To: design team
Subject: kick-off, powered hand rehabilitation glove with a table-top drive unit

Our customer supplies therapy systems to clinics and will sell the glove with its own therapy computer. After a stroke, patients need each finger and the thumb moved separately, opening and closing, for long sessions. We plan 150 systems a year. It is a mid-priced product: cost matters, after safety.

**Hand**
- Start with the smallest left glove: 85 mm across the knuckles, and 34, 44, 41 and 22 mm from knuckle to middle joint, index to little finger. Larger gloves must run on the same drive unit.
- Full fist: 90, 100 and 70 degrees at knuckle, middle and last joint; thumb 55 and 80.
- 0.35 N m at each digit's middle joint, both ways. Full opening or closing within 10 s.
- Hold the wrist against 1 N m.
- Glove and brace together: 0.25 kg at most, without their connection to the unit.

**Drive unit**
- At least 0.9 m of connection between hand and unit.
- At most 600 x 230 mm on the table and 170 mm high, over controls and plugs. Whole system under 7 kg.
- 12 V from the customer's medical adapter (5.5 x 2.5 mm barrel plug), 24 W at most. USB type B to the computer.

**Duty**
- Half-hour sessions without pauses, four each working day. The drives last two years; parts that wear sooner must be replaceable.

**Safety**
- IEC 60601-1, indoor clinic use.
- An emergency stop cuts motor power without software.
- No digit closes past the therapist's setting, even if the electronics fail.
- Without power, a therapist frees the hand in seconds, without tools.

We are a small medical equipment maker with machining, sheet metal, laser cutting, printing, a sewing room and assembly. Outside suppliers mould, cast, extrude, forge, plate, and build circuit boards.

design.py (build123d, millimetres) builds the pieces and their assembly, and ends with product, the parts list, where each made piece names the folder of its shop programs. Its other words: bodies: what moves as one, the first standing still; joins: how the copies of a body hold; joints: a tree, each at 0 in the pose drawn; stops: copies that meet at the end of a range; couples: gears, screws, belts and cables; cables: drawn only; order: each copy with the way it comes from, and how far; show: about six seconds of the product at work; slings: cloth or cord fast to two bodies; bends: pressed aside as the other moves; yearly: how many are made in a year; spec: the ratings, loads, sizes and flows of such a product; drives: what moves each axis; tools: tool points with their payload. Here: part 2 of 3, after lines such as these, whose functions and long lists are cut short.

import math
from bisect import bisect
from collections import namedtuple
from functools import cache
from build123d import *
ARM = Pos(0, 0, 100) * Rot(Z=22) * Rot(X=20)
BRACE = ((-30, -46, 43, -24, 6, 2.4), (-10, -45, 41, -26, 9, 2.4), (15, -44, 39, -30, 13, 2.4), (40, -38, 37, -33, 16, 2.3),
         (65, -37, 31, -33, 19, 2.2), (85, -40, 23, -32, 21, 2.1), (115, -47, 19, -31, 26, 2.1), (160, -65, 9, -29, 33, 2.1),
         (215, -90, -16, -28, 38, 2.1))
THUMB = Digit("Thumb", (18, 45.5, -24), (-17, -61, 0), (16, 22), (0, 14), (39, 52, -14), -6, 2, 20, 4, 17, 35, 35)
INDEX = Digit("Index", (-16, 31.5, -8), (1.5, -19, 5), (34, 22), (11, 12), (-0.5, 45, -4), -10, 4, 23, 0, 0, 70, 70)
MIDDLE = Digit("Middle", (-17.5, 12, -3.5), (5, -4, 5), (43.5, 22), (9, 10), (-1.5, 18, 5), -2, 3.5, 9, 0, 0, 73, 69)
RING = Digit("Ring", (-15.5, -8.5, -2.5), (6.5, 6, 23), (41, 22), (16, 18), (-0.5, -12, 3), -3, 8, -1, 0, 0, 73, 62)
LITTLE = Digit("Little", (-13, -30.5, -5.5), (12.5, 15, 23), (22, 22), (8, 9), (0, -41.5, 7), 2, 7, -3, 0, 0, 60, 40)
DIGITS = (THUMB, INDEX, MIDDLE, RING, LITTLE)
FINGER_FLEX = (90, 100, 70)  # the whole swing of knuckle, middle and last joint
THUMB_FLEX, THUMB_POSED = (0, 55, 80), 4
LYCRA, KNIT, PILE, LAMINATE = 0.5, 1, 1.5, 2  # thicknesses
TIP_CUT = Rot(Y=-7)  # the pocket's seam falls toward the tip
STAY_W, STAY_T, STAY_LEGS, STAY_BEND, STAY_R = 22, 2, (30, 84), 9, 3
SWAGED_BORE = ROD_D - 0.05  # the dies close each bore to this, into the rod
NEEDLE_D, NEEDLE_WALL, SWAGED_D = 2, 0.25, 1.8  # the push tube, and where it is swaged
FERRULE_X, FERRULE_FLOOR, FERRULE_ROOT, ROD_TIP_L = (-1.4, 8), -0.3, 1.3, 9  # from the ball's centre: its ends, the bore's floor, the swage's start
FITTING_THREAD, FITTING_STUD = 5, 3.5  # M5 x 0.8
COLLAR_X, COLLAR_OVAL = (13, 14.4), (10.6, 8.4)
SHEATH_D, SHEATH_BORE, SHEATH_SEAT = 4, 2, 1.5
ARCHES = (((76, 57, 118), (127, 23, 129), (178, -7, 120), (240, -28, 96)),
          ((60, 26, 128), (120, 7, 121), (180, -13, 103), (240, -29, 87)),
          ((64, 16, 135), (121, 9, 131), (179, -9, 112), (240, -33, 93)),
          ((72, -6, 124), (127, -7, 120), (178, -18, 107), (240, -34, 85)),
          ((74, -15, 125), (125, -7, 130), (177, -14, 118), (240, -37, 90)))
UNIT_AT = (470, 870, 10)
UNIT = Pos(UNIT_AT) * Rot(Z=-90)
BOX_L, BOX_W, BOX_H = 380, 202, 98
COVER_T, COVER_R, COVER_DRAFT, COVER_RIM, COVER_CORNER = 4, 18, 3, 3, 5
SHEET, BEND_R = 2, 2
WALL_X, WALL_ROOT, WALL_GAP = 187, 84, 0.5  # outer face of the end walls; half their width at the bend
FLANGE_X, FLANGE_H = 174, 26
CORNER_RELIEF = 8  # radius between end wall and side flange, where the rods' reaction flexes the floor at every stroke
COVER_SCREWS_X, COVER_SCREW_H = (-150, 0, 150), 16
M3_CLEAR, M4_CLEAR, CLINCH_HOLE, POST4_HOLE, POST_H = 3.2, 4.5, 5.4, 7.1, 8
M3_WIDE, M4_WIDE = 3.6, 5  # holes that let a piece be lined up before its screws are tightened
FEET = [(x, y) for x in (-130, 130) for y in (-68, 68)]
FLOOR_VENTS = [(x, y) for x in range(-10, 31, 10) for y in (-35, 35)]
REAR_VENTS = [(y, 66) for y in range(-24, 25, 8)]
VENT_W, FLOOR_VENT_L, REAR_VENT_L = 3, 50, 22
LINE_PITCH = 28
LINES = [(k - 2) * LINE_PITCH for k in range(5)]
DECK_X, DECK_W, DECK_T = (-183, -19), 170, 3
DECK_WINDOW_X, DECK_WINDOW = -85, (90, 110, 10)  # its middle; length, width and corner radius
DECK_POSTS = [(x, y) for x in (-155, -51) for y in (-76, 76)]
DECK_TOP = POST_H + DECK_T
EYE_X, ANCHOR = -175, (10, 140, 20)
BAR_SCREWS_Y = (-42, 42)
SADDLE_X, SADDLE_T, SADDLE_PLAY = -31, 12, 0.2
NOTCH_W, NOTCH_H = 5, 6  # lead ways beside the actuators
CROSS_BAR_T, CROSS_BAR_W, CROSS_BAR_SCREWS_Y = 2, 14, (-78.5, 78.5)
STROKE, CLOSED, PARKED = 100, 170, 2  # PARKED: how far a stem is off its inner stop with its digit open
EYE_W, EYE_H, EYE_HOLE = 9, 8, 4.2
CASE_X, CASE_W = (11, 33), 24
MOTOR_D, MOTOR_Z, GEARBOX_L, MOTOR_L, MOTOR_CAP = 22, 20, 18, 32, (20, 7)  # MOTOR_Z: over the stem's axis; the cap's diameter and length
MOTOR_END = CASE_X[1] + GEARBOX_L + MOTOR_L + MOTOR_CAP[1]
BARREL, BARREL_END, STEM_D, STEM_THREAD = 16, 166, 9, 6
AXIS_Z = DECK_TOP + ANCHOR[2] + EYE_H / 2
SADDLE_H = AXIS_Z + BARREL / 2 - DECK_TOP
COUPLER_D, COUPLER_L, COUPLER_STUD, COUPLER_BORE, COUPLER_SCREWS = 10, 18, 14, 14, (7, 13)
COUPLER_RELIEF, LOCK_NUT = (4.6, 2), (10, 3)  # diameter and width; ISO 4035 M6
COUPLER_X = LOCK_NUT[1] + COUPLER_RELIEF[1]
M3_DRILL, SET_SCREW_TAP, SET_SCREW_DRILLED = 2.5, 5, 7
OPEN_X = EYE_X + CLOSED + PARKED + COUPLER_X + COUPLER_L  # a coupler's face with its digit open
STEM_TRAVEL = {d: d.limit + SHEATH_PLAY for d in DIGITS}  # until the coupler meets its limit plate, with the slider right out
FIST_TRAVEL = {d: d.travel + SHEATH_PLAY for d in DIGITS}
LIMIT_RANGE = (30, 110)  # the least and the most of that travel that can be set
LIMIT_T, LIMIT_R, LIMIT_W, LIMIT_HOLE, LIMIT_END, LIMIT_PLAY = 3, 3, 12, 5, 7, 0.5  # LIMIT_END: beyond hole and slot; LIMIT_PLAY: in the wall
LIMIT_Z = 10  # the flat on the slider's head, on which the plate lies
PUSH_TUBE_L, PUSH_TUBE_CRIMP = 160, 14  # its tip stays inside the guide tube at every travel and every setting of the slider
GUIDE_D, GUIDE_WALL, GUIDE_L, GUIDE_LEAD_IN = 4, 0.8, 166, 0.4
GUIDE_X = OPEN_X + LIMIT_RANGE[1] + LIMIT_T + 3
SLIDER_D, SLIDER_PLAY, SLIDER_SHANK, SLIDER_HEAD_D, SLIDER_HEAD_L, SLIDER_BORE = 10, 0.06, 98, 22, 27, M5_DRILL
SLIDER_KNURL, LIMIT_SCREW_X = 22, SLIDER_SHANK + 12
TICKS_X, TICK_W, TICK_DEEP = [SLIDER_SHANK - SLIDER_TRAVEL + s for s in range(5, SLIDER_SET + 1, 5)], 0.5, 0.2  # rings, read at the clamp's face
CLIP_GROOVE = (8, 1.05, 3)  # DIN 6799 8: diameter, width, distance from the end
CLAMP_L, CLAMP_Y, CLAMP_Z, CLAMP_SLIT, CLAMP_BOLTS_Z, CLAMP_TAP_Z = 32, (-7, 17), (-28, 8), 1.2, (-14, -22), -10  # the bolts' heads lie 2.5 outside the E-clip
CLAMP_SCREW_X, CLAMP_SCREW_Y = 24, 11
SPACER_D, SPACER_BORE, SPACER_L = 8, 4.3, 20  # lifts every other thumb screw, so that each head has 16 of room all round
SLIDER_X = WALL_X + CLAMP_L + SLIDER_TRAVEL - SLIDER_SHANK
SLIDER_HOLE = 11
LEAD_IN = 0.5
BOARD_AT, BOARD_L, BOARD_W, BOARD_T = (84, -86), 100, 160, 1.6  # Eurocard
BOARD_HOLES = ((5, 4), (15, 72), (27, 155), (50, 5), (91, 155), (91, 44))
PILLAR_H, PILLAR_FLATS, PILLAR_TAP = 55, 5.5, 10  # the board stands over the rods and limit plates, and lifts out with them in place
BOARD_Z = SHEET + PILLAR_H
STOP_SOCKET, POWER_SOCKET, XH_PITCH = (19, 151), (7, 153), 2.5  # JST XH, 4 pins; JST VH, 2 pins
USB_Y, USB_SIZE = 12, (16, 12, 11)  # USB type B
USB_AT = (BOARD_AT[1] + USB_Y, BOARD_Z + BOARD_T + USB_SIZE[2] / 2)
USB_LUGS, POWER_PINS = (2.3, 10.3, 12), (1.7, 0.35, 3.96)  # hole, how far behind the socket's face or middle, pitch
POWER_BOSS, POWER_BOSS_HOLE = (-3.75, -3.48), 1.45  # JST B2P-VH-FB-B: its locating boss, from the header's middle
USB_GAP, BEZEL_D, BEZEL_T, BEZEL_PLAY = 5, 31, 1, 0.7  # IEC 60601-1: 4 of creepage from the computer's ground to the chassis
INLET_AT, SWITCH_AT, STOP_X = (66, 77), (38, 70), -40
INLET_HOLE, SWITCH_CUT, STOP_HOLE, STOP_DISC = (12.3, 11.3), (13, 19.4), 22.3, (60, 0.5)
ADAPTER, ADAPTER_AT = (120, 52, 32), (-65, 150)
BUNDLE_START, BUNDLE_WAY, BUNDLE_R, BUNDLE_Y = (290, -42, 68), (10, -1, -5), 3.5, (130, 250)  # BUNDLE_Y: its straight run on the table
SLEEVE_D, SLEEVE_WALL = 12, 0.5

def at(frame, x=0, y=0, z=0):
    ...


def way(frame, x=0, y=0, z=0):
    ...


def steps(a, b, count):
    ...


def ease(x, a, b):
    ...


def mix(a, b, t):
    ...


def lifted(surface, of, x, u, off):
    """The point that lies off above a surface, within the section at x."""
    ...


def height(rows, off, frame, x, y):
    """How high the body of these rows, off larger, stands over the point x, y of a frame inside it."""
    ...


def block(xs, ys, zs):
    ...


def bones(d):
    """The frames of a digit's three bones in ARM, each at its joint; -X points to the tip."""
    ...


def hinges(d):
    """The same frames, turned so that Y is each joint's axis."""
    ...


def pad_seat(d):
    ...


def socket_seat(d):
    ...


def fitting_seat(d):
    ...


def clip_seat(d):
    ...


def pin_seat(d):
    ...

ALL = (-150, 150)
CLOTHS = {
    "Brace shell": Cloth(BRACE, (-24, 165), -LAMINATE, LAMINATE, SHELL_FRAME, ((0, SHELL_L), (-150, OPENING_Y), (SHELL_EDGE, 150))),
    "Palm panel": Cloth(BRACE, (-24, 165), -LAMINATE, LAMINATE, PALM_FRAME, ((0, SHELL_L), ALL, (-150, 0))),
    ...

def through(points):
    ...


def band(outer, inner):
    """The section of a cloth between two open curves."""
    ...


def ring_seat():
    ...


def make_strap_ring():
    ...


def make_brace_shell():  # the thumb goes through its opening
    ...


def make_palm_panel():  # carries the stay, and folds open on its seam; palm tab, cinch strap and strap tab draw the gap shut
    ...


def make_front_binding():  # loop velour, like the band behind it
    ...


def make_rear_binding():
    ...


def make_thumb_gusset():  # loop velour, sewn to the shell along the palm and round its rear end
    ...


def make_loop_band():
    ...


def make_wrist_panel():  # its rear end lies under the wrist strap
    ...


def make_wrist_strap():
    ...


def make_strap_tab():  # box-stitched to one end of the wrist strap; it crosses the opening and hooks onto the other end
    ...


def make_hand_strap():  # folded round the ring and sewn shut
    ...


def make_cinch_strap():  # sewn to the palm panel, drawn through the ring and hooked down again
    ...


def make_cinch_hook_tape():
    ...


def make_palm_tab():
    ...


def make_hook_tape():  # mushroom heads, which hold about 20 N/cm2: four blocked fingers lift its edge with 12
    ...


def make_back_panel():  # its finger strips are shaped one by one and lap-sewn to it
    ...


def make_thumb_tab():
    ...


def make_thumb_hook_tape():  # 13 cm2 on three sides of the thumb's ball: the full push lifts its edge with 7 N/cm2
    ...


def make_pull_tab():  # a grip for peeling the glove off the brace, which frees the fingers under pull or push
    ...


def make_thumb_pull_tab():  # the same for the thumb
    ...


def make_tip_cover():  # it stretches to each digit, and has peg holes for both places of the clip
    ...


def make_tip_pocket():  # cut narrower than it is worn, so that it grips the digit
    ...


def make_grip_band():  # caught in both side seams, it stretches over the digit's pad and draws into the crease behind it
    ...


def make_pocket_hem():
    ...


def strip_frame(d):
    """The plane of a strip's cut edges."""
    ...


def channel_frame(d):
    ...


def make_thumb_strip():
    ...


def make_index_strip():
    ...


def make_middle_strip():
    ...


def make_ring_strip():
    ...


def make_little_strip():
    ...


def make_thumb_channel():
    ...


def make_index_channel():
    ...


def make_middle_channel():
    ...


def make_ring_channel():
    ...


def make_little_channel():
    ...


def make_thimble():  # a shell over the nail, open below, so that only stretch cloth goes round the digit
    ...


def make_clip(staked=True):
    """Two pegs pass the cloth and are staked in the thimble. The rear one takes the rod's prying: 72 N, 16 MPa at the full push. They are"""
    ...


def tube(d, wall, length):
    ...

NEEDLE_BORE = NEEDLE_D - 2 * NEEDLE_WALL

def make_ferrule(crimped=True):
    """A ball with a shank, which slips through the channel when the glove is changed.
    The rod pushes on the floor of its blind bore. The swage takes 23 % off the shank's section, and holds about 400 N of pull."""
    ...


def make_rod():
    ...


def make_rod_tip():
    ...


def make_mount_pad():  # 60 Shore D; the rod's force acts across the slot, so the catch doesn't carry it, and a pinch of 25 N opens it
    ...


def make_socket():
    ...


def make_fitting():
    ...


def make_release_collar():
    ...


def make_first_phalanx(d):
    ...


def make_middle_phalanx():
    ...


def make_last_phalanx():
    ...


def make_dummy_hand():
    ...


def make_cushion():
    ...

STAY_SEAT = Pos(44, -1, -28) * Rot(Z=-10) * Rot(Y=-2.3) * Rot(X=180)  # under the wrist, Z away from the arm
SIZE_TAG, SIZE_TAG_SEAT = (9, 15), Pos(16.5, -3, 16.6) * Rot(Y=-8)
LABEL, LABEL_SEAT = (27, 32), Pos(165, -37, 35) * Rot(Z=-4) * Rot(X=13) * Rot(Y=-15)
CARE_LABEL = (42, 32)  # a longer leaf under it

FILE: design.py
def bent_strip(legs, angle, radius, thick):
    """Side view of a strip along +X whose other leg, toward -X, is folded down by angle."""
    turn = Rot(Z=angle)
    corner = lambda r, run: Vector(0, -radius) + at(turn, -run, r)
    with BuildSketch(Plane.XZ) as side:
        with BuildLine():
            Polyline((0, 0), (legs[1], 0), (legs[1], thick), (0, thick))
            RadiusArc((0, thick), corner(radius + thick, 0), -radius - thick)
            Polyline(corner(radius + thick, 0), corner(radius + thick, legs[0]), corner(radius, legs[0]), corner(radius, 0))
            RadiusArc(corner(radius, 0), (0, 0), radius)
        make_face()
    return side.sketch


def make_stay():
    side = bent_strip(STAY_LEGS, STAY_BEND, STAY_R, STAY_T)
    with BuildPart() as stay:
        extrude(side, amount=STAY_W / 2, both=True)
        corners = stay.edges().filter_by(lambda e: abs(e.length - STAY_T) < 0.001).sort_by(Axis.X)
        fillet([*corners[:2], *corners[-2:]], STAY_W / 2 - 2)
    return stay.part


@cache
def pocket_face(_, x, u):
    """The lining's face toward the arm: over the stay in the middle, on the shell at its rims."""
    y = u / 5.5
    shell = height(BRACE, -LAMINATE, STAY_SEAT * Pos(0, 0, -15), x, y) - 15
    stay = min(x, 0) * math.tan(math.radians(STAY_BEND))
    over_stay = ease(abs(y), STAY_W / 2 + 7, STAY_W / 2 - 1) * ease(max(-STAY_LEGS[0] - x, x - STAY_LEGS[1]), 7, -1)
    return y, mix(shell, stay, over_stay) - LYCRA


def pocket_curve(x, off):
    return [through([lifted(pocket_face, None, x, u, off) for u in range(-120, 121, 12)])]


POCKET_X = (-STAY_LEGS[0] - 10, STAY_LEGS[1] + 10)
POCKET_STATIONS = steps(POCKET_X[0] - 2, POCKET_X[1] + 2, 46)


def make_stay_pocket():
    with BuildPart() as pocket:
        loft([band(pocket_curve(x, LYCRA), pocket_curve(x, 0)) for x in POCKET_STATIONS])
        add(block(POCKET_X, (-STAY_W / 2 - 9, STAY_W / 2 + 9), ALL), mode=Mode.INTERSECT)
    return pocket.part


def flat_label(size):
    with BuildPart() as label:
        with BuildSketch():
            RectangleRounded(*size, 0.5)
        extrude(amount=LYCRA)
    return label.part


def make_size_tag():
    return flat_label(SIZE_TAG)


def make_brace_label():
    return flat_label(LABEL)


def make_care_label():
    return flat_label(CARE_LABEL)


# ---------------------------------------------------------------- transmission
def line_seat(k, x):
    return UNIT * Pos(x, LINES[k], AXIS_Z)


def rear_fitting_seat(k):
    return line_seat(k, SLIDER_X + SLIDER_SHANK + SLIDER_HEAD_L)


def flex_of(d):
    return THUMB_FLEX if d is THUMB else FINGER_FLEX


def posed_travel(d):
    return round(FIST_TRAVEL[d] * (THUMB_POSED / d.travel if d is THUMB else d.bent[1] / FINGER_FLEX[1]))


def stem_seat(k):
    return line_seat(k, EYE_X + CLOSED + PARKED + posed_travel(DIGITS[k]))


@cache
def bundle_way():  # down to the table in one wide quarter turn: a loop would cost the rods a sixth of their force
    run = [Vector(UNIT_AT[0], y, SLEEVE_D / 2 + 0.5) for y in steps(*BUNDLE_Y, 5)]
    fall = Edge.make_spline([Vector(BUNDLE_START), run[0]], [Vector(BUNDLE_WAY).normalized() * 1.2, Vector(0, 1.2, 0)], scale=False)
    return Edge.make_spline([fall @ t for t in steps(0, 1, 12)[:-1]] + run, [fall % 0, Vector(0, 1, 0)], scale=False)


BUNDLE_PLACES = (36, 108, 324, 180, 252)  # each sheath's angle in the bundle, at its start
BUNDLE_TWIST = 36


@cache
def sheath_way(k):
    front, rear, bundle = ARM * fitting_seat(DIGITS[k]), rear_fitting_seat(k), bundle_way()
    inside = []
    for t in steps(0, 1, 18):
        side = Vector(0, 0, 1).cross(bundle % t).normalized()
        angle = math.radians(BUNDLE_PLACES[k] + BUNDLE_TWIST * ease(t, 0, 1))
        inside.append(bundle @ t + (side * math.sin(angle) + (bundle % t).cross(side) * math.cos(angle)) * BUNDLE_R)
    leave, enter = at(front, COLLAR_X[1] + 1), at(rear, COLLAR_X[1] + 1)
    return Wire([Edge.make_line(at(front, SHEATH_SEAT), leave),
                 Edge.make_spline([leave, *map(Vector, ARCHES[k]), inside[0]], [way(front, x=1), bundle % 0], scale=False),
                 Edge.make_spline(inside, [bundle % 0, bundle % 1], scale=False),
                 Edge.make_spline([inside[-1], enter], [bundle % 1, way(rear, x=-1)], scale=False),
                 Edge.make_line(enter, at(rear, SHEATH_SEAT))])


def hose(path, d, bore):
    with BuildPart() as swept:
        with BuildSketch(Plane(path @ 0, z_dir=path % 0)):
            Circle(d / 2)
            Circle(bore / 2, mode=Mode.SUBTRACT)
        sweep(path=path)
    return swept.part


def make_sheath(k):
    return hose(sheath_way(k), SHEATH_D, SHEATH_BORE)


def make_bundle_sleeve():
    return hose(bundle_way(), SLEEVE_D, SLEEVE_D - 2 * SLEEVE_WALL)


# ---------------------------------------------------------------- drive unit
LEAN = math.tan(math.radians(COVER_DRAFT))


def side_plane(sign):
    """The outside of a chassis flange, where the cover lies: X along the box, Y up the flange from the floor's underside, Z outward."""
    return Rot(Z=90 - 90 * sign) * Pos(0, BOX_W / 2 - COVER_T + COVER_RIM * LEAN, 0) * Rot(X=COVER_DRAFT) * Plane((0, 0, 0), (-1, 0, 0), (0, 1, 0)).location


COVER_SCREWS = [side_plane(s) * Pos(x, COVER_SCREW_H, 0) for s in (1, -1) for x in COVER_SCREWS_X]


def hood_outline(inset, bottom):
    """The cover's section, inset from its outside, in the YZ plane."""
    half = lambda z: BOX_W / 2 - inset - (z - COVER_RIM) * LEAN
    top = BOX_H - inset
    with BuildSketch(Plane.YZ) as outline:
        Polygon((-half(bottom), bottom), (half(bottom), bottom), (half(top), top), (-half(top), top), align=None)
        fillet(outline.vertices().group_by(Axis.Y)[-1], COVER_R - inset)
    return outline.sketch


def make_cover():
    outside, inside = hood_outline(0, COVER_RIM), hood_outline(COVER_T, 0)
    with BuildPart() as cover:
        extrude(outside, amount=BOX_L / 2, both=True)
        extrude(inside, amount=BOX_L / 2, both=True, mode=Mode.SUBTRACT)
        fillet(cover.edges().filter_by(Axis.Y).group_by(Axis.Z)[0], COVER_CORNER)
        with Locations(COVER_SCREWS):
            Cylinder(M4_WIDE / 2, 4 * COVER_T, mode=Mode.SUBTRACT)
        with Locations((STOP_X, 0, BOX_H)):
            Cylinder(STOP_HOLE / 2, 4 * COVER_T, mode=Mode.SUBTRACT)
    return cover.part


def wall_face(front):
    """An end wall above its bend, drawn as y, z."""
    root, outline = BEND_R + SHEET, Plane.YZ.to_local_coords(hood_outline(COVER_T + WALL_GAP, 3 * SHEET).face())
    with BuildSketch() as inlet:  # two flats keep the inlet from turning
        Circle(INLET_HOLE[0] / 2)
        Rectangle(INLET_HOLE[1], 2 * INLET_HOLE[0], mode=Mode.INTERSECT)
    with BuildSketch() as wall:
        add(outline)
        with Locations((0, root)):
            Rectangle(2 * WALL_ROOT, 5 * SHEET, align=(Align.CENTER, Align.MIN))
        if front:
            with Locations([(y, AXIS_Z) for y in LINES]):
                Circle(SLIDER_HOLE / 2, mode=Mode.SUBTRACT)
                with Locations((0, LIMIT_Z + LIMIT_T / 2)):
                    RectangleRounded(LIMIT_W + 2 * LIMIT_PLAY, LIMIT_T + 2 * LIMIT_PLAY, LIMIT_PLAY, mode=Mode.SUBTRACT)
                with Locations([(0, z) for z in CLAMP_BOLTS_Z]):
                    Circle(M4_WIDE / 2, mode=Mode.SUBTRACT)
            with Locations(USB_AT):
                RectangleRounded(USB_SIZE[1] + 2 * USB_GAP, USB_SIZE[2] + 2 * USB_GAP, USB_GAP, mode=Mode.SUBTRACT)
        else:
            with Locations(INLET_AT):
                add(inlet.sketch, mode=Mode.SUBTRACT)
            with Locations(SWITCH_AT):
                Rectangle(*SWITCH_CUT, mode=Mode.SUBTRACT)
            with Locations(REAR_VENTS):
                SlotOverall(REAR_VENT_L, VENT_W, rotation=90, mode=Mode.SUBTRACT)
    return wall.sketch


FLANGE_SETBACK = (BEND_R + SHEET) * math.tan(math.radians(45 + COVER_DRAFT / 2))
FLOOR_X, FLOOR_Y = WALL_X - BEND_R - SHEET, side_plane(1).position.Y - FLANGE_SETBACK

def floor_face():
    with BuildSketch() as floor:
        Rectangle(2 * FLOOR_X, 2 * WALL_ROOT)
        Rectangle(2 * FLANGE_X, 2 * FLOOR_Y)
        fillet(floor.vertices().sort_by_distance((0, 0, 0))[:4], CORNER_RELIEF)
        for places, d in ((FEET, CLINCH_HOLE), (DECK_POSTS, POST4_HOLE), ([(BOARD_AT[0] + x, BOARD_AT[1] + y) for x, y in BOARD_HOLES], M3_WIDE)):
            with Locations(places):
                Circle(d / 2, mode=Mode.SUBTRACT)
        with Locations(FLOOR_VENTS):
            SlotOverall(FLOOR_VENT_L, VENT_W, rotation=90, mode=Mode.SUBTRACT)
    return floor.sketch


def flange_face():
    """A side flange above its bend, in side_plane."""
    with BuildSketch() as flange:
        with Locations((0, FLANGE_SETBACK)):
            Rectangle(2 * FLANGE_X, FLANGE_H - FLANGE_SETBACK, align=(Align.CENTER, Align.MIN))
        fillet(flange.vertices().group_by(Axis.Y)[-1], 3)
        with Locations([(x, COVER_SCREW_H) for x in COVER_SCREWS_X]):
            Circle(CLINCH_HOLE / 2, mode=Mode.SUBTRACT)
    return flange.sketch


def make_chassis():
    floor, flange, front, rear = floor_face(), flange_face(), wall_face(True), wall_face(False)
    with BuildPart() as chassis:
        extrude(floor, amount=SHEET)
        for turn, reach, half, angle in ((0, FLOOR_X, WALL_ROOT, 90), (180, FLOOR_X, WALL_ROOT, 90), (90, FLOOR_Y, FLANGE_X, 90 + COVER_DRAFT), (270, FLOOR_Y, FLANGE_X, 90 + COVER_DRAFT)):
            edge = Rot(Z=turn) * Pos(reach, 0, 0)
            with BuildSketch(Plane(edge * Plane.YZ.location)):
                Rectangle(2 * half, SHEET, align=(Align.CENTER, Align.MIN))
            revolve(axis=Axis(at(edge, z=BEND_R + SHEET), way(edge, y=-1)), revolution_arc=angle)
        for sign in (1, -1):
            extrude(side_plane(sign) * flange, amount=-SHEET)
        extrude(Plane.YZ.offset(WALL_X) * front, amount=SHEET, dir=(-1, 0, 0))
        extrude(Plane.YZ.offset(-WALL_X) * rear, amount=SHEET, dir=(1, 0, 0))
    return chassis.part


BAR_SCREWS = [(x, y) for x in (EYE_X, SADDLE_X) for y in BAR_SCREWS_Y]


def make_deck():
    with BuildPart() as deck:
        with BuildSketch():
            with Locations((sum(DECK_X) / 2, 0)):
                RectangleRounded(DECK_X[1] - DECK_X[0], DECK_W, 5)
            with Locations((DECK_WINDOW_X, 0)):
                RectangleRounded(*DECK_WINDOW, mode=Mode.SUBTRACT)
            with Locations(DECK_POSTS + BAR_SCREWS):
                Circle(M4_CLEAR / 2, mode=Mode.SUBTRACT)
        extrude(amount=DECK_T)
    return deck.part


def make_anchor_bar():
    with BuildPart() as bar:
        Box(*ANCHOR, align=(Align.CENTER, Align.CENTER, Align.MIN))
        with Locations([Pos(0, y, ANCHOR[2]) for y in LINES] + [Pos(0, y, 0) * Rot(X=180) for y in BAR_SCREWS_Y]):
            tapped_m4()
    return bar.part


NOTCHES = [y - LINE_PITCH / 2 for y in LINES] + [LINES[-1] + LINE_PITCH / 2]
M4_DRILL, M4_DEEP, M4_DRILLED = 3.3, 10, 13


def tapped_m4(deep=M4_DEEP):
    """Cuts a blind M4 hole down from each current location."""
    top = (Align.CENTER, Align.CENTER, Align.MAX)
    Cylinder(2, deep, align=top, mode=Mode.SUBTRACT)
    Cylinder(M4_DRILL / 2, deep + M4_DRILLED - M4_DEEP, align=top, mode=Mode.SUBTRACT)


def make_saddle():
    with BuildPart() as saddle:
        with BuildSketch(Plane.YZ):
            Rectangle(DECK_W, SADDLE_H, align=(Align.CENTER, Align.MIN))
            with Locations([(y, SADDLE_H) for y in LINES]):
                Rectangle(BARREL + SADDLE_PLAY, 2 * BARREL, mode=Mode.SUBTRACT)
            with Locations([(y, SADDLE_H) for y in NOTCHES]):
                Rectangle(NOTCH_W, 2 * NOTCH_H, mode=Mode.SUBTRACT)
        extrude(amount=SADDLE_T / 2, both=True)
        with Locations([Pos(0, y, SADDLE_H) for y in CROSS_BAR_SCREWS_Y] + [Pos(0, y, 0) * Rot(X=180) for y in BAR_SCREWS_Y]):
            tapped_m4()
    return saddle.part


def make_cross_bar():
    with BuildPart() as bar:
        with BuildSketch():
            RectangleRounded(CROSS_BAR_W, DECK_W + 2, 2)
            with Locations([(0, y) for y in CROSS_BAR_SCREWS_Y]):
                Circle(M4_CLEAR / 2, mode=Mode.SUBTRACT)
        extrude(amount=CROSS_BAR_T)
    return bar.part


LIMIT_ROOT = LIMIT_T + LIMIT_R  # where the bend ends, from the tab's face
LIMIT_TAB = LIMIT_Z + LIMIT_END - LIMIT_R  # the tab's straight length


def limit_leg(length):
    """A leg of the limit plate along X, from its bend."""
    with BuildSketch() as leg:
        Rectangle(length, LIMIT_W, align=(Align.MIN, Align.CENTER))
        fillet(leg.vertices().group_by(Axis.X)[-1], LIMIT_R)
    return leg.sketch


def limit_face():
    """The long leg, with the slot for its thumb screw."""
    far, near = (SLIDER_X + LIMIT_SCREW_X - OPEN_X - travel - LIMIT_ROOT for travel in LIMIT_RANGE)
    leg = limit_leg(far + LIMIT_END)
    with BuildSketch() as slotted:
        add(leg)
        SlotCenterPoint(((near + far) / 2, 0), (far, 0), M4_CLEAR, mode=Mode.SUBTRACT)
    return slotted.sketch


def make_limit_plate():
    """Its tab stops the coupler, whatever the controller does. It rides on the slider with the sheath's end, so the most rod
    that can come out at the glove is the same for every start pose. It is set from outside for each hand, and bears a stem's full push."""
    strip, tab = limit_face(), limit_leg(LIMIT_TAB)
    with BuildPart() as plate:
        extrude(Pos(LIMIT_ROOT, 0, 0) * strip, amount=LIMIT_T)
        with BuildSketch(Plane.YZ.offset(LIMIT_ROOT)):
            Rectangle(LIMIT_W, LIMIT_T, align=(Align.CENTER, Align.MIN))
        revolve(axis=Axis((LIMIT_ROOT, 0, -LIMIT_R), (0, -1, 0)), revolution_arc=90)
        extrude(Pos(0, 0, -LIMIT_R) * Rot(Y=90) * tab, amount=LIMIT_T, dir=(1, 0, 0))
        with Locations(Pos(LIMIT_T, 0, -LIMIT_Z) * Rot(Y=90)):
            Hole(LIMIT_HOLE / 2, LIMIT_T)  # the push tube passes here
    return plate.part


def make_usb_bezel():  # self-adhesive; it closes the insulating gap round the socket
    with BuildPart() as bezel:
        with BuildSketch():
            Circle(BEZEL_D / 2)
            RectangleRounded(USB_SIZE[1] + 2 * BEZEL_PLAY, USB_SIZE[2] + 2 * BEZEL_PLAY, BEZEL_PLAY, mode=Mode.SUBTRACT)
        extrude(amount=BEZEL_T)
    return bezel.part


def make_coupler():
    r, stud, (relief, wide), c = COUPLER_D / 2, STEM_THREAD / 2, COUPLER_RELIEF, LEAD_IN
    with BuildPart() as coupler:
        with BuildSketch():
            Polygon((-COUPLER_STUD, 0), (COUPLER_L, 0), (COUPLER_L, r - c), (COUPLER_L - c, r), (c, r), (0, r - c), (0, relief / 2), (-wide, relief / 2), (-wide, stud),
                    (0.7 - COUPLER_STUD, stud), (-COUPLER_STUD, stud - 0.7), align=None)
        revolve(axis=Axis.X)
        with Locations(Plane.YZ.offset(COUPLER_L)):
            Hole((SWAGED_D + 0.05) / 2, COUPLER_BORE)
        with Locations([(x, 0, r) for x in COUPLER_SCREWS]):
            Hole(1.5, SET_SCREW_TAP)  # M3: the set screws bear on the push tube's solid, crimped end
            Hole(M3_DRILL / 2, SET_SCREW_DRILLED)
    return coupler.part


def make_push_tube():  # swaged on the rod, which ends on the floor of the coupler's bore; it slides in the guide tube, so that the rod is never free to buckle
    with BuildPart() as pushed:
        for start, end, d, bore in ((0, PUSH_TUBE_CRIMP, SWAGED_D, SWAGED_BORE), (PUSH_TUBE_CRIMP, PUSH_TUBE_L, NEEDLE_D, NEEDLE_BORE)):
            with BuildSketch(Plane.YZ.offset(start)):
                Circle(d / 2)
                Circle(bore / 2, mode=Mode.SUBTRACT)
            extrude(amount=end - start)
    return pushed.part


def make_guide_tube():  # bonded in the slider
    cut = tube(GUIDE_D, GUIDE_WALL, GUIDE_L)
    with BuildPart() as guide:
        add(cut)
        chamfer(guide.edges().filter_by(GeomType.CIRCLE).group_by(SortBy.RADIUS)[0], GUIDE_LEAD_IN)
    return guide.part


SLIDER_TAP, LIMIT_TAP = 6, 9.7


def make_slider():
    r, head, end, c = (SLIDER_D - SLIDER_PLAY) / 2, SLIDER_HEAD_D / 2, SLIDER_SHANK + SLIDER_HEAD_L, LEAD_IN
    groove, wide, x = CLIP_GROOVE
    with BuildPart() as slider:  # the head is knurled
        with BuildSketch():
            Polygon((0, SLIDER_BORE / 2), (end, SLIDER_BORE / 2), (end, head - c), (end - c, head), (SLIDER_SHANK + c, head), (SLIDER_SHANK, head - c), (SLIDER_SHANK, r),
                    (x + wide, r), (x + wide, groove / 2), (x, groove / 2), (x, r), (c, r), (0, r - c), align=None)
            with Locations([(tick, r) for tick in TICKS_X]):
                Rectangle(TICK_W, 2 * TICK_DEEP, mode=Mode.SUBTRACT)
        revolve(axis=Axis.X)
        with Locations(Plane.YZ.offset(end)):
            Hole(FITTING_THREAD / 2, SLIDER_TAP)  # M5 x 0.8
        split(bisect_by=Plane.XY.offset(LIMIT_Z), keep=Keep.BOTTOM)
        with Locations((LIMIT_SCREW_X, 0, LIMIT_Z)):
            Hole(THUMB_SCREW_D / 2, LIMIT_TAP)  # M4, into the bore
    return slider.part


CLAMP_R = 3


def make_clamp():
    (y0, y1), (z0, z1) = CLAMP_Y, CLAMP_Z
    with BuildPart() as clamp:
        with BuildSketch(Plane.YZ):
            with Locations(((y0 + y1) / 2, (z0 + z1) / 2)):
                RectangleRounded(y1 - y0, z1 - z0, CLAMP_R)
            Circle(SLIDER_D / 2, mode=Mode.SUBTRACT)
        extrude(amount=CLAMP_L)
        chamfer(clamp.edges().filter_by(GeomType.CIRCLE).filter_by(lambda e: e.is_closed), LEAD_IN)
        with Locations([Pos(0, 0, z) * Rot(Y=-90) for z in CLAMP_BOLTS_Z]):
            tapped_m4()
        with Locations((CLAMP_SCREW_X, CLAMP_SCREW_Y, z1)):
            tapped_m4(z1 - CLAMP_TAP_Z)
            Hole(M4_CLEAR / 2, z1)
        add(block((0, CLAMP_L), (0, y1), (-CLAMP_SLIT / 2, CLAMP_SLIT / 2)), mode=Mode.SUBTRACT)
    return clamp.part


def make_board():
    with BuildPart() as board:
        with BuildSketch():
            RectangleRounded(BOARD_L, BOARD_W, 2, align=(Align.MIN, Align.MIN))
            with Locations(BOARD_HOLES):
                Circle(M3_CLEAR / 2, mode=Mode.SUBTRACT)
            for (x, y), (d, behind, pitch) in (((WALL_X - BOARD_AT[0], USB_Y), USB_LUGS), (POWER_SOCKET, POWER_PINS)):
                with Locations((x - behind, y)), GridLocations(0, pitch, 1, 2):
                    Circle(d / 2, mode=Mode.SUBTRACT)
            with Locations(POWER_SOCKET), Locations(POWER_BOSS):
                Circle(POWER_BOSS_HOLE / 2, mode=Mode.SUBTRACT)
        extrude(amount=BOARD_T)
    return board.part


def make_stop_disc():
    with BuildPart() as disc:
        with BuildSketch():
            Circle(STOP_DISC[0] / 2)
            Circle(STOP_HOLE / 2, mode=Mode.SUBTRACT)
        extrude(amount=STOP_DISC[1])
    return disc.part


# ---------------------------------------------------------------- bought parts
UP, DOWN = (Align.CENTER, Align.CENTER, Align.MIN), (Align.CENTER, Align.CENTER, Align.MAX)


def make_actuator_case():  # holds a 1:1 pair of steel spur gears and the screw's two ball bearings
    with BuildPart() as case:
        with BuildSketch(Plane.YZ.offset(CASE_X[0])):
            SlotCenterPoint((0, MOTOR_Z / 2), (0, 0), CASE_W)
        extrude(amount=CASE_X[1] - CASE_X[0])
        with BuildSketch():
            SlotCenterPoint((CASE_X[0] / 2, 0), (0, 0), EYE_W)
            Circle(EYE_HOLE / 2, mode=Mode.SUBTRACT)
        extrude(amount=EYE_H / 2, both=True)
    return case.part


def make_actuator_motor():  # planetary gearbox and motor; the cap covers the terminals and their suppression capacitors
    with BuildPart() as motor:
        with Locations(Pos(CASE_X[1], 0, MOTOR_Z) * Rot(Y=90)):
            Cylinder(MOTOR_D / 2, GEARBOX_L + MOTOR_L, align=UP)
            Cylinder(MOTOR_CAP[0] / 2, MOTOR_END - CASE_X[1], align=UP)
        fillet(motor.edges().sort_by(Axis.X)[-1], 1)
    return motor.part


def make_actuator_barrel():  # holds the ball screw and the conductive-plastic strip
    with BuildPart() as barrel:
        with BuildSketch(Plane.YZ.offset(CASE_X[1])):
            RectangleRounded(BARREL, BARREL, 1)
            Circle(STEM_D / 2 + 0.05, mode=Mode.SUBTRACT)
        extrude(amount=BARREL_END - CASE_X[1])
    return barrel.part


def make_actuator_stem():
    with BuildPart() as stem:
        with BuildSketch(Plane.YZ):
            Circle(STEM_D / 2)
            Circle(STEM_THREAD / 2, mode=Mode.SUBTRACT)
        extrude(amount=CASE_X[1] - CLOSED)
    return stem.part


def screw(d, length, head_d, head_h, key, crown=0):
    with BuildPart() as bolt:
        Cylinder(head_d / 2, head_h, align=UP)
        fillet(bolt.edges().sort_by(Axis.Z)[-1], crown or 0.3)
        Cylinder(d / 2, length, align=DOWN)
        chamfer(bolt.edges().sort_by(Axis.Z)[0], 0.4)
        with BuildSketch(Plane.XY.offset(head_h)):
            RegularPolygon(key / 2, 6, major_radius=False)
        extrude(amount=-0.6 * head_h, mode=Mode.SUBTRACT)
    return bolt.part


def make_set_screw():
    with BuildPart() as grub:
        Cylinder(1.5, 4, align=DOWN)
        chamfer(grub.edges().sort_by(Axis.Z)[0], 0.35)
        with BuildSketch():
            RegularPolygon(0.75, 6, major_radius=False)
        extrude(amount=-1.5, mode=Mode.SUBTRACT)
    return grub.part


def bush(d, bore, high):
    with BuildPart() as turned:
        Cylinder(d / 2, high, align=UP)
        Hole(bore / 2)
    return turned.part


def make_lock_nut():
    flats, high = LOCK_NUT
    with BuildPart() as nut:
        Cylinder(0.6 * flats, high, align=UP)
        chamfer(nut.edges().filter_by(GeomType.CIRCLE), 0.9)
        with BuildSketch():
            RegularPolygon(flats / 2, 6, major_radius=False)
        extrude(amount=high, mode=Mode.INTERSECT)
        Hole(STEM_THREAD / 2)
    return nut.part


def make_pillar():
    with BuildPart() as pillar:
        with BuildSketch():
            RegularPolygon(PILLAR_FLATS / 2, 6, major_radius=False)
        extrude(amount=PILLAR_H)
        with Locations(Pos(0, 0, PILLAR_H), Rot(X=180)):
            Hole(1.5, PILLAR_TAP)
    return pillar.part


def make_clinch_nut():
    with BuildPart() as nut:
        Cylinder(3.95, 2, align=UP)
        Cylinder(CLINCH_HOLE / 2, 0.9, align=DOWN)
        Hole(2)
    return nut.part


def make_e_clip():
    with BuildPart() as clip:
        with BuildSketch():
            Circle(8)
            Circle(CLIP_GROOVE[0] / 2, mode=Mode.SUBTRACT)
            Rectangle(10, 6.6, align=(Align.MIN, Align.CENTER), mode=Mode.SUBTRACT)
        extrude(amount=1)
    return clip.part


HEADERS = {"Lead": (5.8, 14.9, 7), "Stop": (5.8, 12.4, 7), "Power": (9.7, 9.8, 9)}
HEADER_WALL, HEADER_FLOOR, PLUG_H, PLUG_GRIP = 0.8, 2, 8, 0.06


def make_header(kind):
    w, l, h = HEADERS[kind]
    with BuildPart() as header:
        Box(w, l, h, align=UP)
        with Locations((0, 0, HEADER_FLOOR)):
            Box(w - 2 * HEADER_WALL, l - 2 * HEADER_WALL, h, align=UP, mode=Mode.SUBTRACT)
            with Locations((w / 2, 0)):
                Box(w, 1.6, h, align=UP, mode=Mode.SUBTRACT)  # keyway
        if kind == "Power":
            with Locations(POWER_BOSS):
                Cylinder(POWER_BOSS_HOLE / 2 - 0.1, BOARD_T, align=DOWN)
    return header.part


def make_plug(kind):
    w, l, _ = HEADERS[kind]
    with BuildPart() as plug:
        Box(w - 2 * HEADER_WALL + PLUG_GRIP, l - 2 * HEADER_WALL + PLUG_GRIP, PLUG_H, align=UP)
        with Locations((w / 4, 0)):
            Box(w / 2, 1.4, PLUG_H, align=UP)  # key
    return plug.part


def make_usb_socket():
    l, w, h = USB_SIZE
    with BuildPart() as socket:
        Box(l, w, h, align=(Align.MAX, Align.CENTER, Align.MIN))
        with BuildSketch(Plane.YZ) as mouth, Locations((0, h / 2)):
            Rectangle(8.5, 7.8)
            chamfer(mouth.vertices().group_by(Axis.Y)[-1], 1.5)
            Rectangle(5.6, 3.2, mode=Mode.SUBTRACT)
        extrude(amount=-9, mode=Mode.SUBTRACT)
    return socket.part


def make_adapter():
    with BuildPart() as brick:
        Box(*ADAPTER, align=UP)
        fillet(brick.edges(), 4)
        with BuildSketch(Plane.YZ.offset(ADAPTER[0] / 2)), Locations((0, ADAPTER[2] / 2)):
            SlotOverall(19, 11)  # IEC 60320 C8 mains inlet
            with GridLocations(8.6, 0, 2, 1):
                Circle(1.2, mode=Mode.SUBTRACT)
        extrude(amount=-15, mode=Mode.SUBTRACT)
    return brick.part


def make_adapter_plug():
    with BuildPart() as plug:
        Cone(5.5, 3.5, 28, align=UP)
        Cylinder(2.75, 9.5, align=DOWN)
        Cylinder(DC_PANEL_SOCKET_PIN / 2, 9.5, align=DOWN, mode=Mode.SUBTRACT)
    return plug.part


STOP_D, STOP_NECK, STOP_COLLAR, STOP_HEAD, STOP_STEM = 22, 13, (29.5, 11), (40, 19), 18  # IEC 60947-5-1, 22 mm
STOP_RISE, STOP_TRAVEL, STOP_NUT, STOP_DEEP, STOP_BLOCK = 39, 5, (29, 6), 47, (10, 38)
STOP_PANEL = COVER_T + STOP_DISC[1]


def make_stop_body():
    with BuildPart() as body:
        Cylinder(STOP_COLLAR[0] / 2, STOP_COLLAR[1], align=UP)
        fillet(body.edges().group_by(Axis.Z)[-1], 1.2)
        Cylinder(STOP_D / 2, STOP_NECK, align=DOWN)
        with Locations((0, 0, STOP_COLLAR[1])):
            Hole(STOP_STEM / 2 + 0.15, STOP_TRAVEL + 1)
    return body.part


def make_stop_head():
    d, high = STOP_HEAD
    with BuildPart() as head:
        with Locations((0, 0, STOP_RISE)):
            Cylinder(d / 2, high, align=DOWN)
            fillet(head.edges().group_by(Axis.Z)[-1], high / 2)
            fillet(head.edges().group_by(Axis.Z)[0], 1.5)
            Cylinder(STOP_STEM / 2, STOP_RISE - STOP_COLLAR[1] + 0.8, align=DOWN)
    return head.part


def make_stop_nut():
    d, high = STOP_NUT
    with BuildPart() as nut:
        with BuildSketch(Plane.XY.offset(-STOP_PANEL)):
            Circle(d / 2)
            Circle(STOP_D / 2, mode=Mode.SUBTRACT)
            with PolarLocations(d / 2, 12):
                Circle(1.5, mode=Mode.SUBTRACT)
        extrude(amount=-high)
    return nut.part


def make_stop_contacts():
    with BuildPart() as contacts:
        with Locations((0, 0, -STOP_NECK)):
            Box(STOP_COLLAR[0], STOP_COLLAR[0], 6, align=DOWN)
            fillet(contacts.edges().filter_by(Axis.Z), 2)
            with GridLocations(STOP_BLOCK[0], 0, 2, 1):
                Box(STOP_BLOCK[0] - 0.3, STOP_BLOCK[1], STOP_DEEP - STOP_NECK, align=DOWN)
        with Locations((0, 0, 8 - STOP_DEEP)), GridLocations(*STOP_BLOCK, 2, 2):
            Box(4.5, 12, 4.5, mode=Mode.SUBTRACT)  # the wires go in at the blocks' ends
        with Locations((0, 0, -STOP_DEEP)), GridLocations(STOP_BLOCK[0], STOP_BLOCK[1] - 10, 2, 2):
            Cylinder(3.2, 2, mode=Mode.SUBTRACT)
            Box(5.5, 1, 3.6, mode=Mode.SUBTRACT)  # terminal screws
    return contacts.part


DC_PANEL_SOCKET_PIN = 2.45  # centre pin
DC_PANEL_SOCKET_MOUTH = 6.3  # opening for the plug
DC_PANEL_SOCKET_FLANGE = 13.8  # flange diameter
DC_PANEL_SOCKET_FLANGE_H = 2  # flange height
DC_PANEL_SOCKET_NECK = 12  # major diameter of the neck's thread
DC_PANEL_SOCKET_FLATS = 11  # across the neck's two flats
DC_PANEL_SOCKET_LEN = 14  # neck length behind the panel's front
DC_PANEL_SOCKET_DEEP = 10  # depth that the plug enters
DC_PANEL_SOCKET_PANEL = 2  # panel thickness as drawn
DC_PANEL_SOCKET_NUT = 14  # nut, across flats
DC_PANEL_SOCKET_NUT_H = 4.3  # nut height
DC_PANEL_SOCKET_TAGS = [[0, 0], [0, -4], [0, 4]]  # solder tags, as [x, y]: centre pin, sleeve, switch
DC_PANEL_SOCKET_TAG = [2.2, 0.4, 4.5]  # tag: width, thickness, length


def make_dc_panel_socket_body():
    with BuildPart() as body:
        Cylinder(DC_PANEL_SOCKET_NECK / 2, DC_PANEL_SOCKET_LEN, align=(Align.CENTER, Align.CENTER, Align.MAX))
        Box(DC_PANEL_SOCKET_NECK, DC_PANEL_SOCKET_FLATS, 2 * DC_PANEL_SOCKET_LEN, mode=Mode.INTERSECT)  # two flats keep it from turning
        Cylinder(DC_PANEL_SOCKET_FLANGE / 2, DC_PANEL_SOCKET_FLANGE_H, align=(Align.CENTER, Align.CENTER, Align.MIN))
        chamfer(body.edges().group_by(Axis.Z)[-1], 0.5)
        with Locations((0, 0, DC_PANEL_SOCKET_FLANGE_H)):
            Cylinder(DC_PANEL_SOCKET_MOUTH / 2, DC_PANEL_SOCKET_DEEP, align=(Align.CENTER, Align.CENTER, Align.MAX), mode=Mode.SUBTRACT)
    return body.part


def make_dc_panel_socket_metal():
    wide, thick, long = DC_PANEL_SOCKET_TAG
    with BuildPart() as metal:
        with Locations((0, 0, DC_PANEL_SOCKET_FLANGE_H - DC_PANEL_SOCKET_DEEP)):
            Cylinder(DC_PANEL_SOCKET_PIN / 2, DC_PANEL_SOCKET_DEEP - 1, align=(Align.CENTER, Align.CENTER, Align.MIN))
        fillet(metal.edges().group_by(Axis.Z)[-1], 0.3 * DC_PANEL_SOCKET_PIN)
        for x, y in DC_PANEL_SOCKET_TAGS:
            with Locations((x, y, -DC_PANEL_SOCKET_LEN - long / 2)):
                Box(wide, thick, long)
            with Locations(Location((x, y, -DC_PANEL_SOCKET_LEN - 0.65 * long), (90, 0, 0))):
                Cylinder(0.28 * wide, 2, mode=Mode.SUBTRACT)  # wire eye
    return metal.part


def make_dc_panel_socket_nut():
    with BuildPart() as nut:
        with BuildSketch(Plane.XY.offset(-DC_PANEL_SOCKET_PANEL)):
            RegularPolygon(DC_PANEL_SOCKET_NUT / 2, 6, major_radius=False, rotation=30)
            Circle(DC_PANEL_SOCKET_NECK / 2 + 0.02, mode=Mode.SUBTRACT)
        extrude(amount=-DC_PANEL_SOCKET_NUT_H)
    return nut.part


ROCKER_SWITCH_L = 21  # rim length, in front of the panel
ROCKER_SWITCH_W = 15  # rim width
ROCKER_SWITCH_RIM = 2  # rim thickness
ROCKER_SWITCH_CUT_L = 19.2  # cut-out length
ROCKER_SWITCH_CUT_W = 13  # cut-out width
ROCKER_SWITCH_PANEL_MIN = 0.8  # thinnest panel
ROCKER_SWITCH_PANEL_MAX = 2.5  # thickest panel
ROCKER_SWITCH_DEPTH = 12.5  # body depth behind the panel's front, without the tabs
ROCKER_SWITCH_TILT = 10  # tilt of the rocker to either side
ROCKER_SWITCH_TAB_W = 4.8  # width of the push-on tabs
ROCKER_SWITCH_TAB_L = 7.5  # length of the tabs
ROCKER_SWITCH_TABS = [[0, 0], [7, 0]]  # tabs' places, x and y


def make_rocker_switch_housing():
    with BuildPart() as housing:
        with Locations((0, 0, ROCKER_SWITCH_RIM / 2)):
            Box(ROCKER_SWITCH_L, ROCKER_SWITCH_W, ROCKER_SWITCH_RIM)
        fillet(housing.edges().filter_by(Axis.Z), 1)
        chamfer(housing.faces().sort_by(Axis.Z)[-1].edges(), 0.5)
        with Locations((0, 0, -ROCKER_SWITCH_DEPTH / 2)):
            Box(ROCKER_SWITCH_CUT_L - 0.3, ROCKER_SWITCH_CUT_W - 0.3, ROCKER_SWITCH_DEPTH)
        with BuildSketch(Plane.XZ):  # snap wedges at both ends; their slopes take every panel thickness
            end = ROCKER_SWITCH_CUT_L / 2 - 0.2
            Polygon((end, -ROCKER_SWITCH_PANEL_MIN), (end + 0.75, -ROCKER_SWITCH_PANEL_MAX - 0.4), (end, -ROCKER_SWITCH_DEPTH * 0.65), align=None)
            mirror(about=Plane.YZ)
        extrude(amount=ROCKER_SWITCH_CUT_W * 0.22, both=True)
        with Locations((0, 0, -2.5 - ROCKER_SWITCH_L / 10)):  # well for the rocker
            Box(ROCKER_SWITCH_CUT_L - 2.3, ROCKER_SWITCH_CUT_W - 1.7, ROCKER_SWITCH_L, align=(Align.CENTER, Align.CENTER, Align.MIN), mode=Mode.SUBTRACT)
        with Locations(Location((0, 0, ROCKER_SWITCH_RIM / 2), (90, 0, 0))):
            Cylinder(0.65, ROCKER_SWITCH_CUT_W - 0.8, mode=Mode.SUBTRACT)  # the rocker's pivots snap in here
        with Locations(*[(x, y, -ROCKER_SWITCH_DEPTH - ROCKER_SWITCH_TAB_L / 2) for x, y in ROCKER_SWITCH_TABS]):
            Box(0.8, ROCKER_SWITCH_TAB_W, ROCKER_SWITCH_TAB_L)
        with Locations(*[Location((x, y, -ROCKER_SWITCH_DEPTH - ROCKER_SWITCH_TAB_L * 0.6), (0, 90, 0)) for x, y in ROCKER_SWITCH_TABS]):
            Cylinder(ROCKER_SWITCH_TAB_W / 7, 2, mode=Mode.SUBTRACT)
    return housing.part


def make_rocker_switch_rocker():
    r, slope = ROCKER_SWITCH_CUT_L / 2 - 1.3, math.tan(math.radians(ROCKER_SWITCH_TILT))
    top = ROCKER_SWITCH_RIM / 2 + 0.3  # height of the V's bottom above the pivot
    with BuildPart() as level:
        with BuildSketch(Plane.XZ):
            Circle(r)
            Polygon((0, top), (r, top + r * slope), (r, -2), (-r, -2), (-r, top + r * slope), align=None, mode=Mode.INTERSECT)
        extrude(amount=ROCKER_SWITCH_CUT_W / 2 - 1, both=True)
        with Locations(Location((0, 0, 0), (90, 0, 0))):
            Cylinder(0.6, ROCKER_SWITCH_CUT_W - 0.9)
        with BuildSketch(Plane(Location((0.55 * r, 0, top + 0.55 * r * slope), (0, -ROCKER_SWITCH_TILT, 0)))):
            Rectangle(r * 0.4, 0.6)  # I: on
        extrude(amount=-0.2, mode=Mode.SUBTRACT)
        with BuildSketch(Plane(Location((-0.55 * r, 0, top + 0.55 * r * slope), (0, ROCKER_SWITCH_TILT, 0)))):
            Circle(r * 0.2)  # O: off
            Circle(r * 0.2 - 0.5, mode=Mode.SUBTRACT)
        extrude(amount=-0.2, mode=Mode.SUBTRACT)
    with BuildPart() as rocker:
        with Locations(Location((0, 0, ROCKER_SWITCH_RIM / 2), (0, -ROCKER_SWITCH_TILT, 0))):
            add(level.part)
    return rocker.part


RUBBER_FOOT_D = 20  # diameter at the product
RUBBER_FOOT_D2 = 17  # diameter at the floor
RUBBER_FOOT_H = 10  # height
RUBBER_FOOT_HOLE = 4.3  # hole for the screw
RUBBER_FOOT_SINK = 9  # recess for the screw's head
RUBBER_FOOT_SEAT = 2.8  # from the product to the face under the screw's head
RUBBER_FOOT_WASHER = 10.6  # washer's outside diameter


def make_rubber_foot_foot():
    with BuildPart() as foot:
        with Locations((0, 0, -RUBBER_FOOT_H / 2)):
            Cone(RUBBER_FOOT_D2 / 2, RUBBER_FOOT_D / 2, RUBBER_FOOT_H)
        fillet(foot.edges().group_by(Axis.Z)[0], 0.08 * RUBBER_FOOT_H + 0.3)
        with Locations((0, 0, -RUBBER_FOOT_H / 2)):
            Cylinder(RUBBER_FOOT_HOLE / 2, RUBBER_FOOT_H, mode=Mode.SUBTRACT)
        with Locations((0, 0, -(RUBBER_FOOT_H + RUBBER_FOOT_SEAT) / 2)):
            Cylinder(RUBBER_FOOT_SINK / 2, RUBBER_FOOT_H - RUBBER_FOOT_SEAT, mode=Mode.SUBTRACT)
        with Locations((0, 0, 0.5 - RUBBER_FOOT_SEAT)):
            Cylinder(RUBBER_FOOT_WASHER / 2, 1, mode=Mode.SUBTRACT)  # the washer, moulded in
    return foot.part


def make_rubber_foot_washer():
    with BuildPart() as washer:
        with Locations((0, 0, 0.5 - RUBBER_FOOT_SEAT)):
            Cylinder(RUBBER_FOOT_WASHER / 2, 1)
            Cylinder(RUBBER_FOOT_HOLE / 2, 1, mode=Mode.SUBTRACT)
    return washer.part


THUMB_SCREW_D = 4  # thread diameter, major
THUMB_SCREW_PITCH = 0.7  # thread pitch, coarse
THUMB_SCREW_L = 16  # length under the head or collar
LONG_THUMB_SCREW_L = 35  # on a spacer
LIMIT_SCREW_L = 10  # on a limit plate
THUMB_SCREW_HEAD = 16  # head diameter
THUMB_SCREW_K = 3.5  # height of the knurled disc
THUMB_SCREW_H = 9.5  # height over the seat, with the collar
THUMB_SCREW_COLLAR = 8  # collar diameter; hidden in the disc in the low form
THUMB_SCREW_N = 46  # grooves of the knurl


def make_thumb_screw_screw(length=THUMB_SCREW_L):
    top = (Align.CENTER, Align.CENTER, Align.MAX)
    with BuildPart() as screw:
        with Locations((0, 0, THUMB_SCREW_H)):
            Cylinder(THUMB_SCREW_HEAD / 2, THUMB_SCREW_K, align=top)
        chamfer(screw.edges(), THUMB_SCREW_K * 0.12)
        with Locations((0, 0, THUMB_SCREW_H - THUMB_SCREW_K / 2)), PolarLocations(THUMB_SCREW_HEAD / 2, THUMB_SCREW_N):
            Box(0.6, 0.6, THUMB_SCREW_K, rotation=(0, 0, 45), mode=Mode.SUBTRACT)  # straight knurl
        with Locations((0, 0, THUMB_SCREW_H - THUMB_SCREW_K / 2)):
            Cylinder(THUMB_SCREW_COLLAR / 2, THUMB_SCREW_H - THUMB_SCREW_K / 2, align=top)
        Cylinder(THUMB_SCREW_D / 2, length, align=top)
        chamfer(screw.faces().sort_by(Axis.Z)[0].edges(), THUMB_SCREW_PITCH * 0.6)
    return screw.part


# ---------------------------------------------------------------- assembly
FIVE = range(5)
BOARD = UNIT * Pos(*BOARD_AT, BOARD_Z)

STOP = UNIT * Pos(STOP_X, 0, BOX_H + STOP_DISC[1]) * Rot(Z=90)
INLET = UNIT * Pos(-WALL_X, *INLET_AT) * Rot(Y=-90)
SWITCH = UNIT * Pos(-WALL_X, *SWITCH_AT) * Rot(Y=-90)
SUPPLY = UNIT * Pos(*ADAPTER_AT, -UNIT_AT[2])
FLIP = Rot(X=180)

if __name__ == "__main__":
    first, tips = ([ARM * bones(d)[k] for d in DIGITS] for k in (0, 2))
    worn = {name: ARM * c.frame for name, c in CLOTHS.items()}
    middle_phalanx, last_phalanx = make_middle_phalanx(), make_last_phalanx()
    tip_cover, tip_pocket, pocket_hem, grip_band, thimble = make_tip_cover(), make_tip_pocket(), make_pocket_hem(), make_grip_band(), make_thimble()
    clip, ferrule, rod, rod_tip = make_clip(), make_ferrule(), make_rod(), make_rod_tip()
    mount_pad, socket, fitting, collar = make_mount_pad(), make_socket(), make_fitting(), make_release_collar()
    fittings = [ARM * fitting_seat(d) for d in DIGITS] + [rear_fitting_seat(k) for k in FIVE]
    clamp_tops = [line_seat(k, WALL_X + CLAMP_SCREW_X) * Pos(0, CLAMP_SCREW_Y, CLAMP_Z[1]) for k in FIVE]
    spacer, long_thumb_screw = bush(SPACER_D, SPACER_BORE, SPACER_L), make_thumb_screw_screw(LONG_THUMB_SCREW_L)
    limit_tops = [line_seat(k, SLIDER_X + LIMIT_SCREW_X) * Pos(0, 0, LIMIT_Z + LIMIT_T) for k in FIVE]
    limit_plate, limit_screw, long_limit_screw = make_limit_plate(), make_thumb_screw_screw(LIMIT_SCREW_L), make_thumb_screw_screw(LIMIT_SCREW_L + SPACER_L)
    case, motor, barrel, stem = make_actuator_case(), make_actuator_motor(), make_actuator_barrel(), make_actuator_stem()
    coupler, push_tube, guide_tube, slider, clamp = make_coupler(), make_push_tube(), make_guide_tube(), make_slider(), make_clamp()
    m4x8, m4x10, m4x16, m3x6 = screw(4, 8, 7.6, 2.2, 2.5, 1.8), screw(4, 10, 7, 4, 3), screw(4, 16, 7, 4, 3), screw(3, 6, 5.7, 1.65, 2, 1.3)
    bar_screw, cover_screw = screw(4, 12, 7, 4, 3), screw(4, 10, 7.6, 2.2, 2.5, 1.8)
    set_screw, thumb_screw, e_clip, clinch_nut = make_set_screw(), make_thumb_screw_screw(), make_e_clip(), make_clinch_nut()
    deck_post, pillar, lock_nut = bush(POST4_HOLE, 4, POST_H), make_pillar(), make_lock_nut()
    foot, foot_washer, lead_header, lead_plug = make_rubber_foot_foot(), make_rubber_foot_washer(), make_header("Lead"), make_plug("Lead")
    assembly = Compound(children=[
        UNIT * make_chassis(),  # Chassis-1
        Location() * make_cushion(),  # Cushion-1
        ARM * make_dummy_hand(),  # Dummy hand-1
        first[1] * make_first_phalanx(INDEX),  # Index phalanx-1
        first[2] * make_first_phalanx(MIDDLE),  # Middle phalanx-1
        first[3] * make_first_phalanx(RING),  # Ring phalanx-1
        first[4] * make_first_phalanx(LITTLE),  # Little phalanx-1
        *[ARM * hinges(d)[1] * middle_phalanx for d in DIGITS],  # Second phalanx
        *[place * last_phalanx for place in tips],  # Last phalanx
        worn["Brace shell"] * make_brace_shell(),  # Brace shell-1
        worn["Palm panel"] * make_palm_panel(),  # Palm panel-1
        worn["Front binding"] * make_front_binding(),  # Front binding-1
        worn["Rear binding"] * make_rear_binding(),  # Rear binding-1
        worn["Thumb gusset"] * make_thumb_gusset(),  # Thumb gusset-1
        worn["Loop band"] * make_loop_band(),  # Loop band-1
        worn["Wrist panel"] * make_wrist_panel(),  # Wrist panel-1
        worn["Wrist strap"] * make_wrist_strap(),  # Wrist strap-1
        worn["Strap tab"] * make_strap_tab(),  # Strap tab-1
        ARM * make_hand_strap(),  # Hand strap-1
        ARM * ring_seat() * make_strap_ring(),  # Strap ring-1
        ARM * make_cinch_strap(),  # Cinch strap-1
        worn["Cinch hook tape"] * make_cinch_hook_tape(),  # Cinch hook tape-1
        worn["Palm tab"] * make_palm_tab(),  # Palm tab-1
        ARM * STAY_SEAT * make_stay(),  # Stay-1
        ARM * STAY_SEAT * make_stay_pocket(),  # Stay pocket-1
        ARM * LABEL_SEAT * make_brace_label(),  # Brace label-1
        ARM * LABEL_SEAT * Pos((CARE_LABEL[0] - LABEL[0]) / 2 + 4, 0, -LYCRA) * make_care_label(),  # Care label-1
        worn["Hook tape"] * make_hook_tape(),  # Hook tape-1
        worn["Back panel"] * make_back_panel(),  # Back panel-1
        ARM * SIZE_TAG_SEAT * make_size_tag(),  # Size tag-1
        worn["Thumb tab"] * make_thumb_tab(),  # Thumb tab-1
        worn["Thumb hook tape"] * make_thumb_hook_tape(),  # Thumb hook tape-1
        worn["Pull tab"] * make_pull_tab(),  # Pull tab-1
        worn["Thumb pull tab"] * make_thumb_pull_tab(),  # Thumb pull tab-1
        first[0] * strip_frame(THUMB) * make_thumb_strip(),  # Thumb strip-1
        first[1] * strip_frame(INDEX) * make_index_strip(),  # Index strip-1
        first[2] * strip_frame(MIDDLE) * make_middle_strip(),  # Middle strip-1
        first[3] * strip_frame(RING) * make_ring_strip(),  # Ring strip-1
        first[4] * strip_frame(LITTLE) * make_little_strip(),  # Little strip-1
        first[0] * channel_frame(THUMB) * make_thumb_channel(),  # Thumb channel-1
        first[1] * channel_frame(INDEX) * make_index_channel(),  # Index channel-1
        first[2] * channel_frame(MIDDLE) * make_middle_channel(),  # Middle channel-1
        first[3] * channel_frame(RING) * make_ring_channel(),  # Ring channel-1
        first[4] * channel_frame(LITTLE) * make_little_channel(),  # Little channel-1
        *[place * TIP_CUT * tip_cover for place in tips],  # Tip cover
        *[place * TIP_CUT * tip_pocket for place in tips],  # Tip pocket
        *[place * TIP_CUT * pocket_hem for place in tips],  # Pocket hem
        *[place * grip_band for place in tips],  # Grip band
        *[ARM * clip_seat(d) * thimble for d in DIGITS],  # Thimble
        *[ARM * clip_seat(d) * clip for d in DIGITS],  # Clip
        *[ARM * pin_seat(d) * ferrule for d in DIGITS],  # Ferrule
        *[ARM * pin_seat(d) * Pos(FERRULE_FLOOR, 0, 0) * rod_tip for d in DIGITS],  # Rod tip
        *[ARM * pad_seat(d) * mount_pad for d in DIGITS],  # Mount pad
        *[ARM * socket_seat(d) * socket for d in DIGITS],  # Socket
        *[place * fitting for place in fittings],  # Fitting
        *[place * collar for place in fittings],  # Release collar
        Location() * make_sheath(0),  # Thumb sheath-1
        Location() * make_sheath(1),  # Index sheath-1
        Location() * make_sheath(2),  # Middle sheath-1
        Location() * make_sheath(3),  # Ring sheath-1
        Location() * make_sheath(4),  # Little sheath-1
        Location() * make_bundle_sleeve(),  # Bundle sleeve-1
        UNIT * make_cover(),  # Cover-1
        UNIT * Pos(0, 0, POST_H) * make_deck(),  # Deck-1
        UNIT * Pos(EYE_X, 0, DECK_TOP) * make_anchor_bar(),  # Anchor bar-1
        UNIT * Pos(SADDLE_X, 0, DECK_TOP) * make_saddle(),  # Saddle-1
        UNIT * Pos(SADDLE_X, 0, DECK_TOP + SADDLE_H) * make_cross_bar(),  # Cross bar-1
        *[line_seat(k, EYE_X) * case for k in FIVE],  # Actuator case
        *[line_seat(k, EYE_X) * motor for k in FIVE],  # Actuator motor
        *[line_seat(k, EYE_X) * barrel for k in FIVE],  # Actuator barrel
        *[stem_seat(k) * stem for k in FIVE],  # Actuator stem
        *[stem_seat(k) * Rot(Y=90) * lock_nut for k in FIVE],  # Lock nut
        *[stem_seat(k) * Pos(COUPLER_X, 0, 0) * coupler for k in FIVE],  # Coupler
        *[stem_seat(k) * Pos(COUPLER_X + x, 0, SWAGED_D / 2 + 4) * set_screw for k in FIVE for x in COUPLER_SCREWS],  # Set screw
        *[stem_seat(k) * Pos(COUPLER_X + COUPLER_L - COUPLER_BORE, 0, 0) * push_tube for k in FIVE],  # Push tube
        *[stem_seat(k) * Pos(COUPLER_X + COUPLER_L - COUPLER_BORE, 0, 0) * rod for k in FIVE],  # Rod
        *[line_seat(k, GUIDE_X) * guide_tube for k in FIVE],  # Guide tube
        *[line_seat(k, SLIDER_X) * slider for k in FIVE],  # Slider
        *[line_seat(k, SLIDER_X + CLIP_GROOVE[2]) * Rot(X=-90) * Rot(Y=90) * e_clip for k in FIVE],  # E-clip
        *[line_seat(k, WALL_X) * clamp for k in FIVE],  # Clamp
        *[place * thumb_screw for place in clamp_tops[1::2]],  # Thumb screw
        *[place * spacer for place in clamp_tops[::2]],  # Spacer
        *[place * Pos(0, 0, SPACER_L) * long_thumb_screw for place in clamp_tops[::2]],  # Long thumb screw
        *[line_seat(k, OPEN_X + STEM_TRAVEL[DIGITS[k]]) * Pos(0, 0, LIMIT_Z) * limit_plate for k in FIVE],  # Limit plate
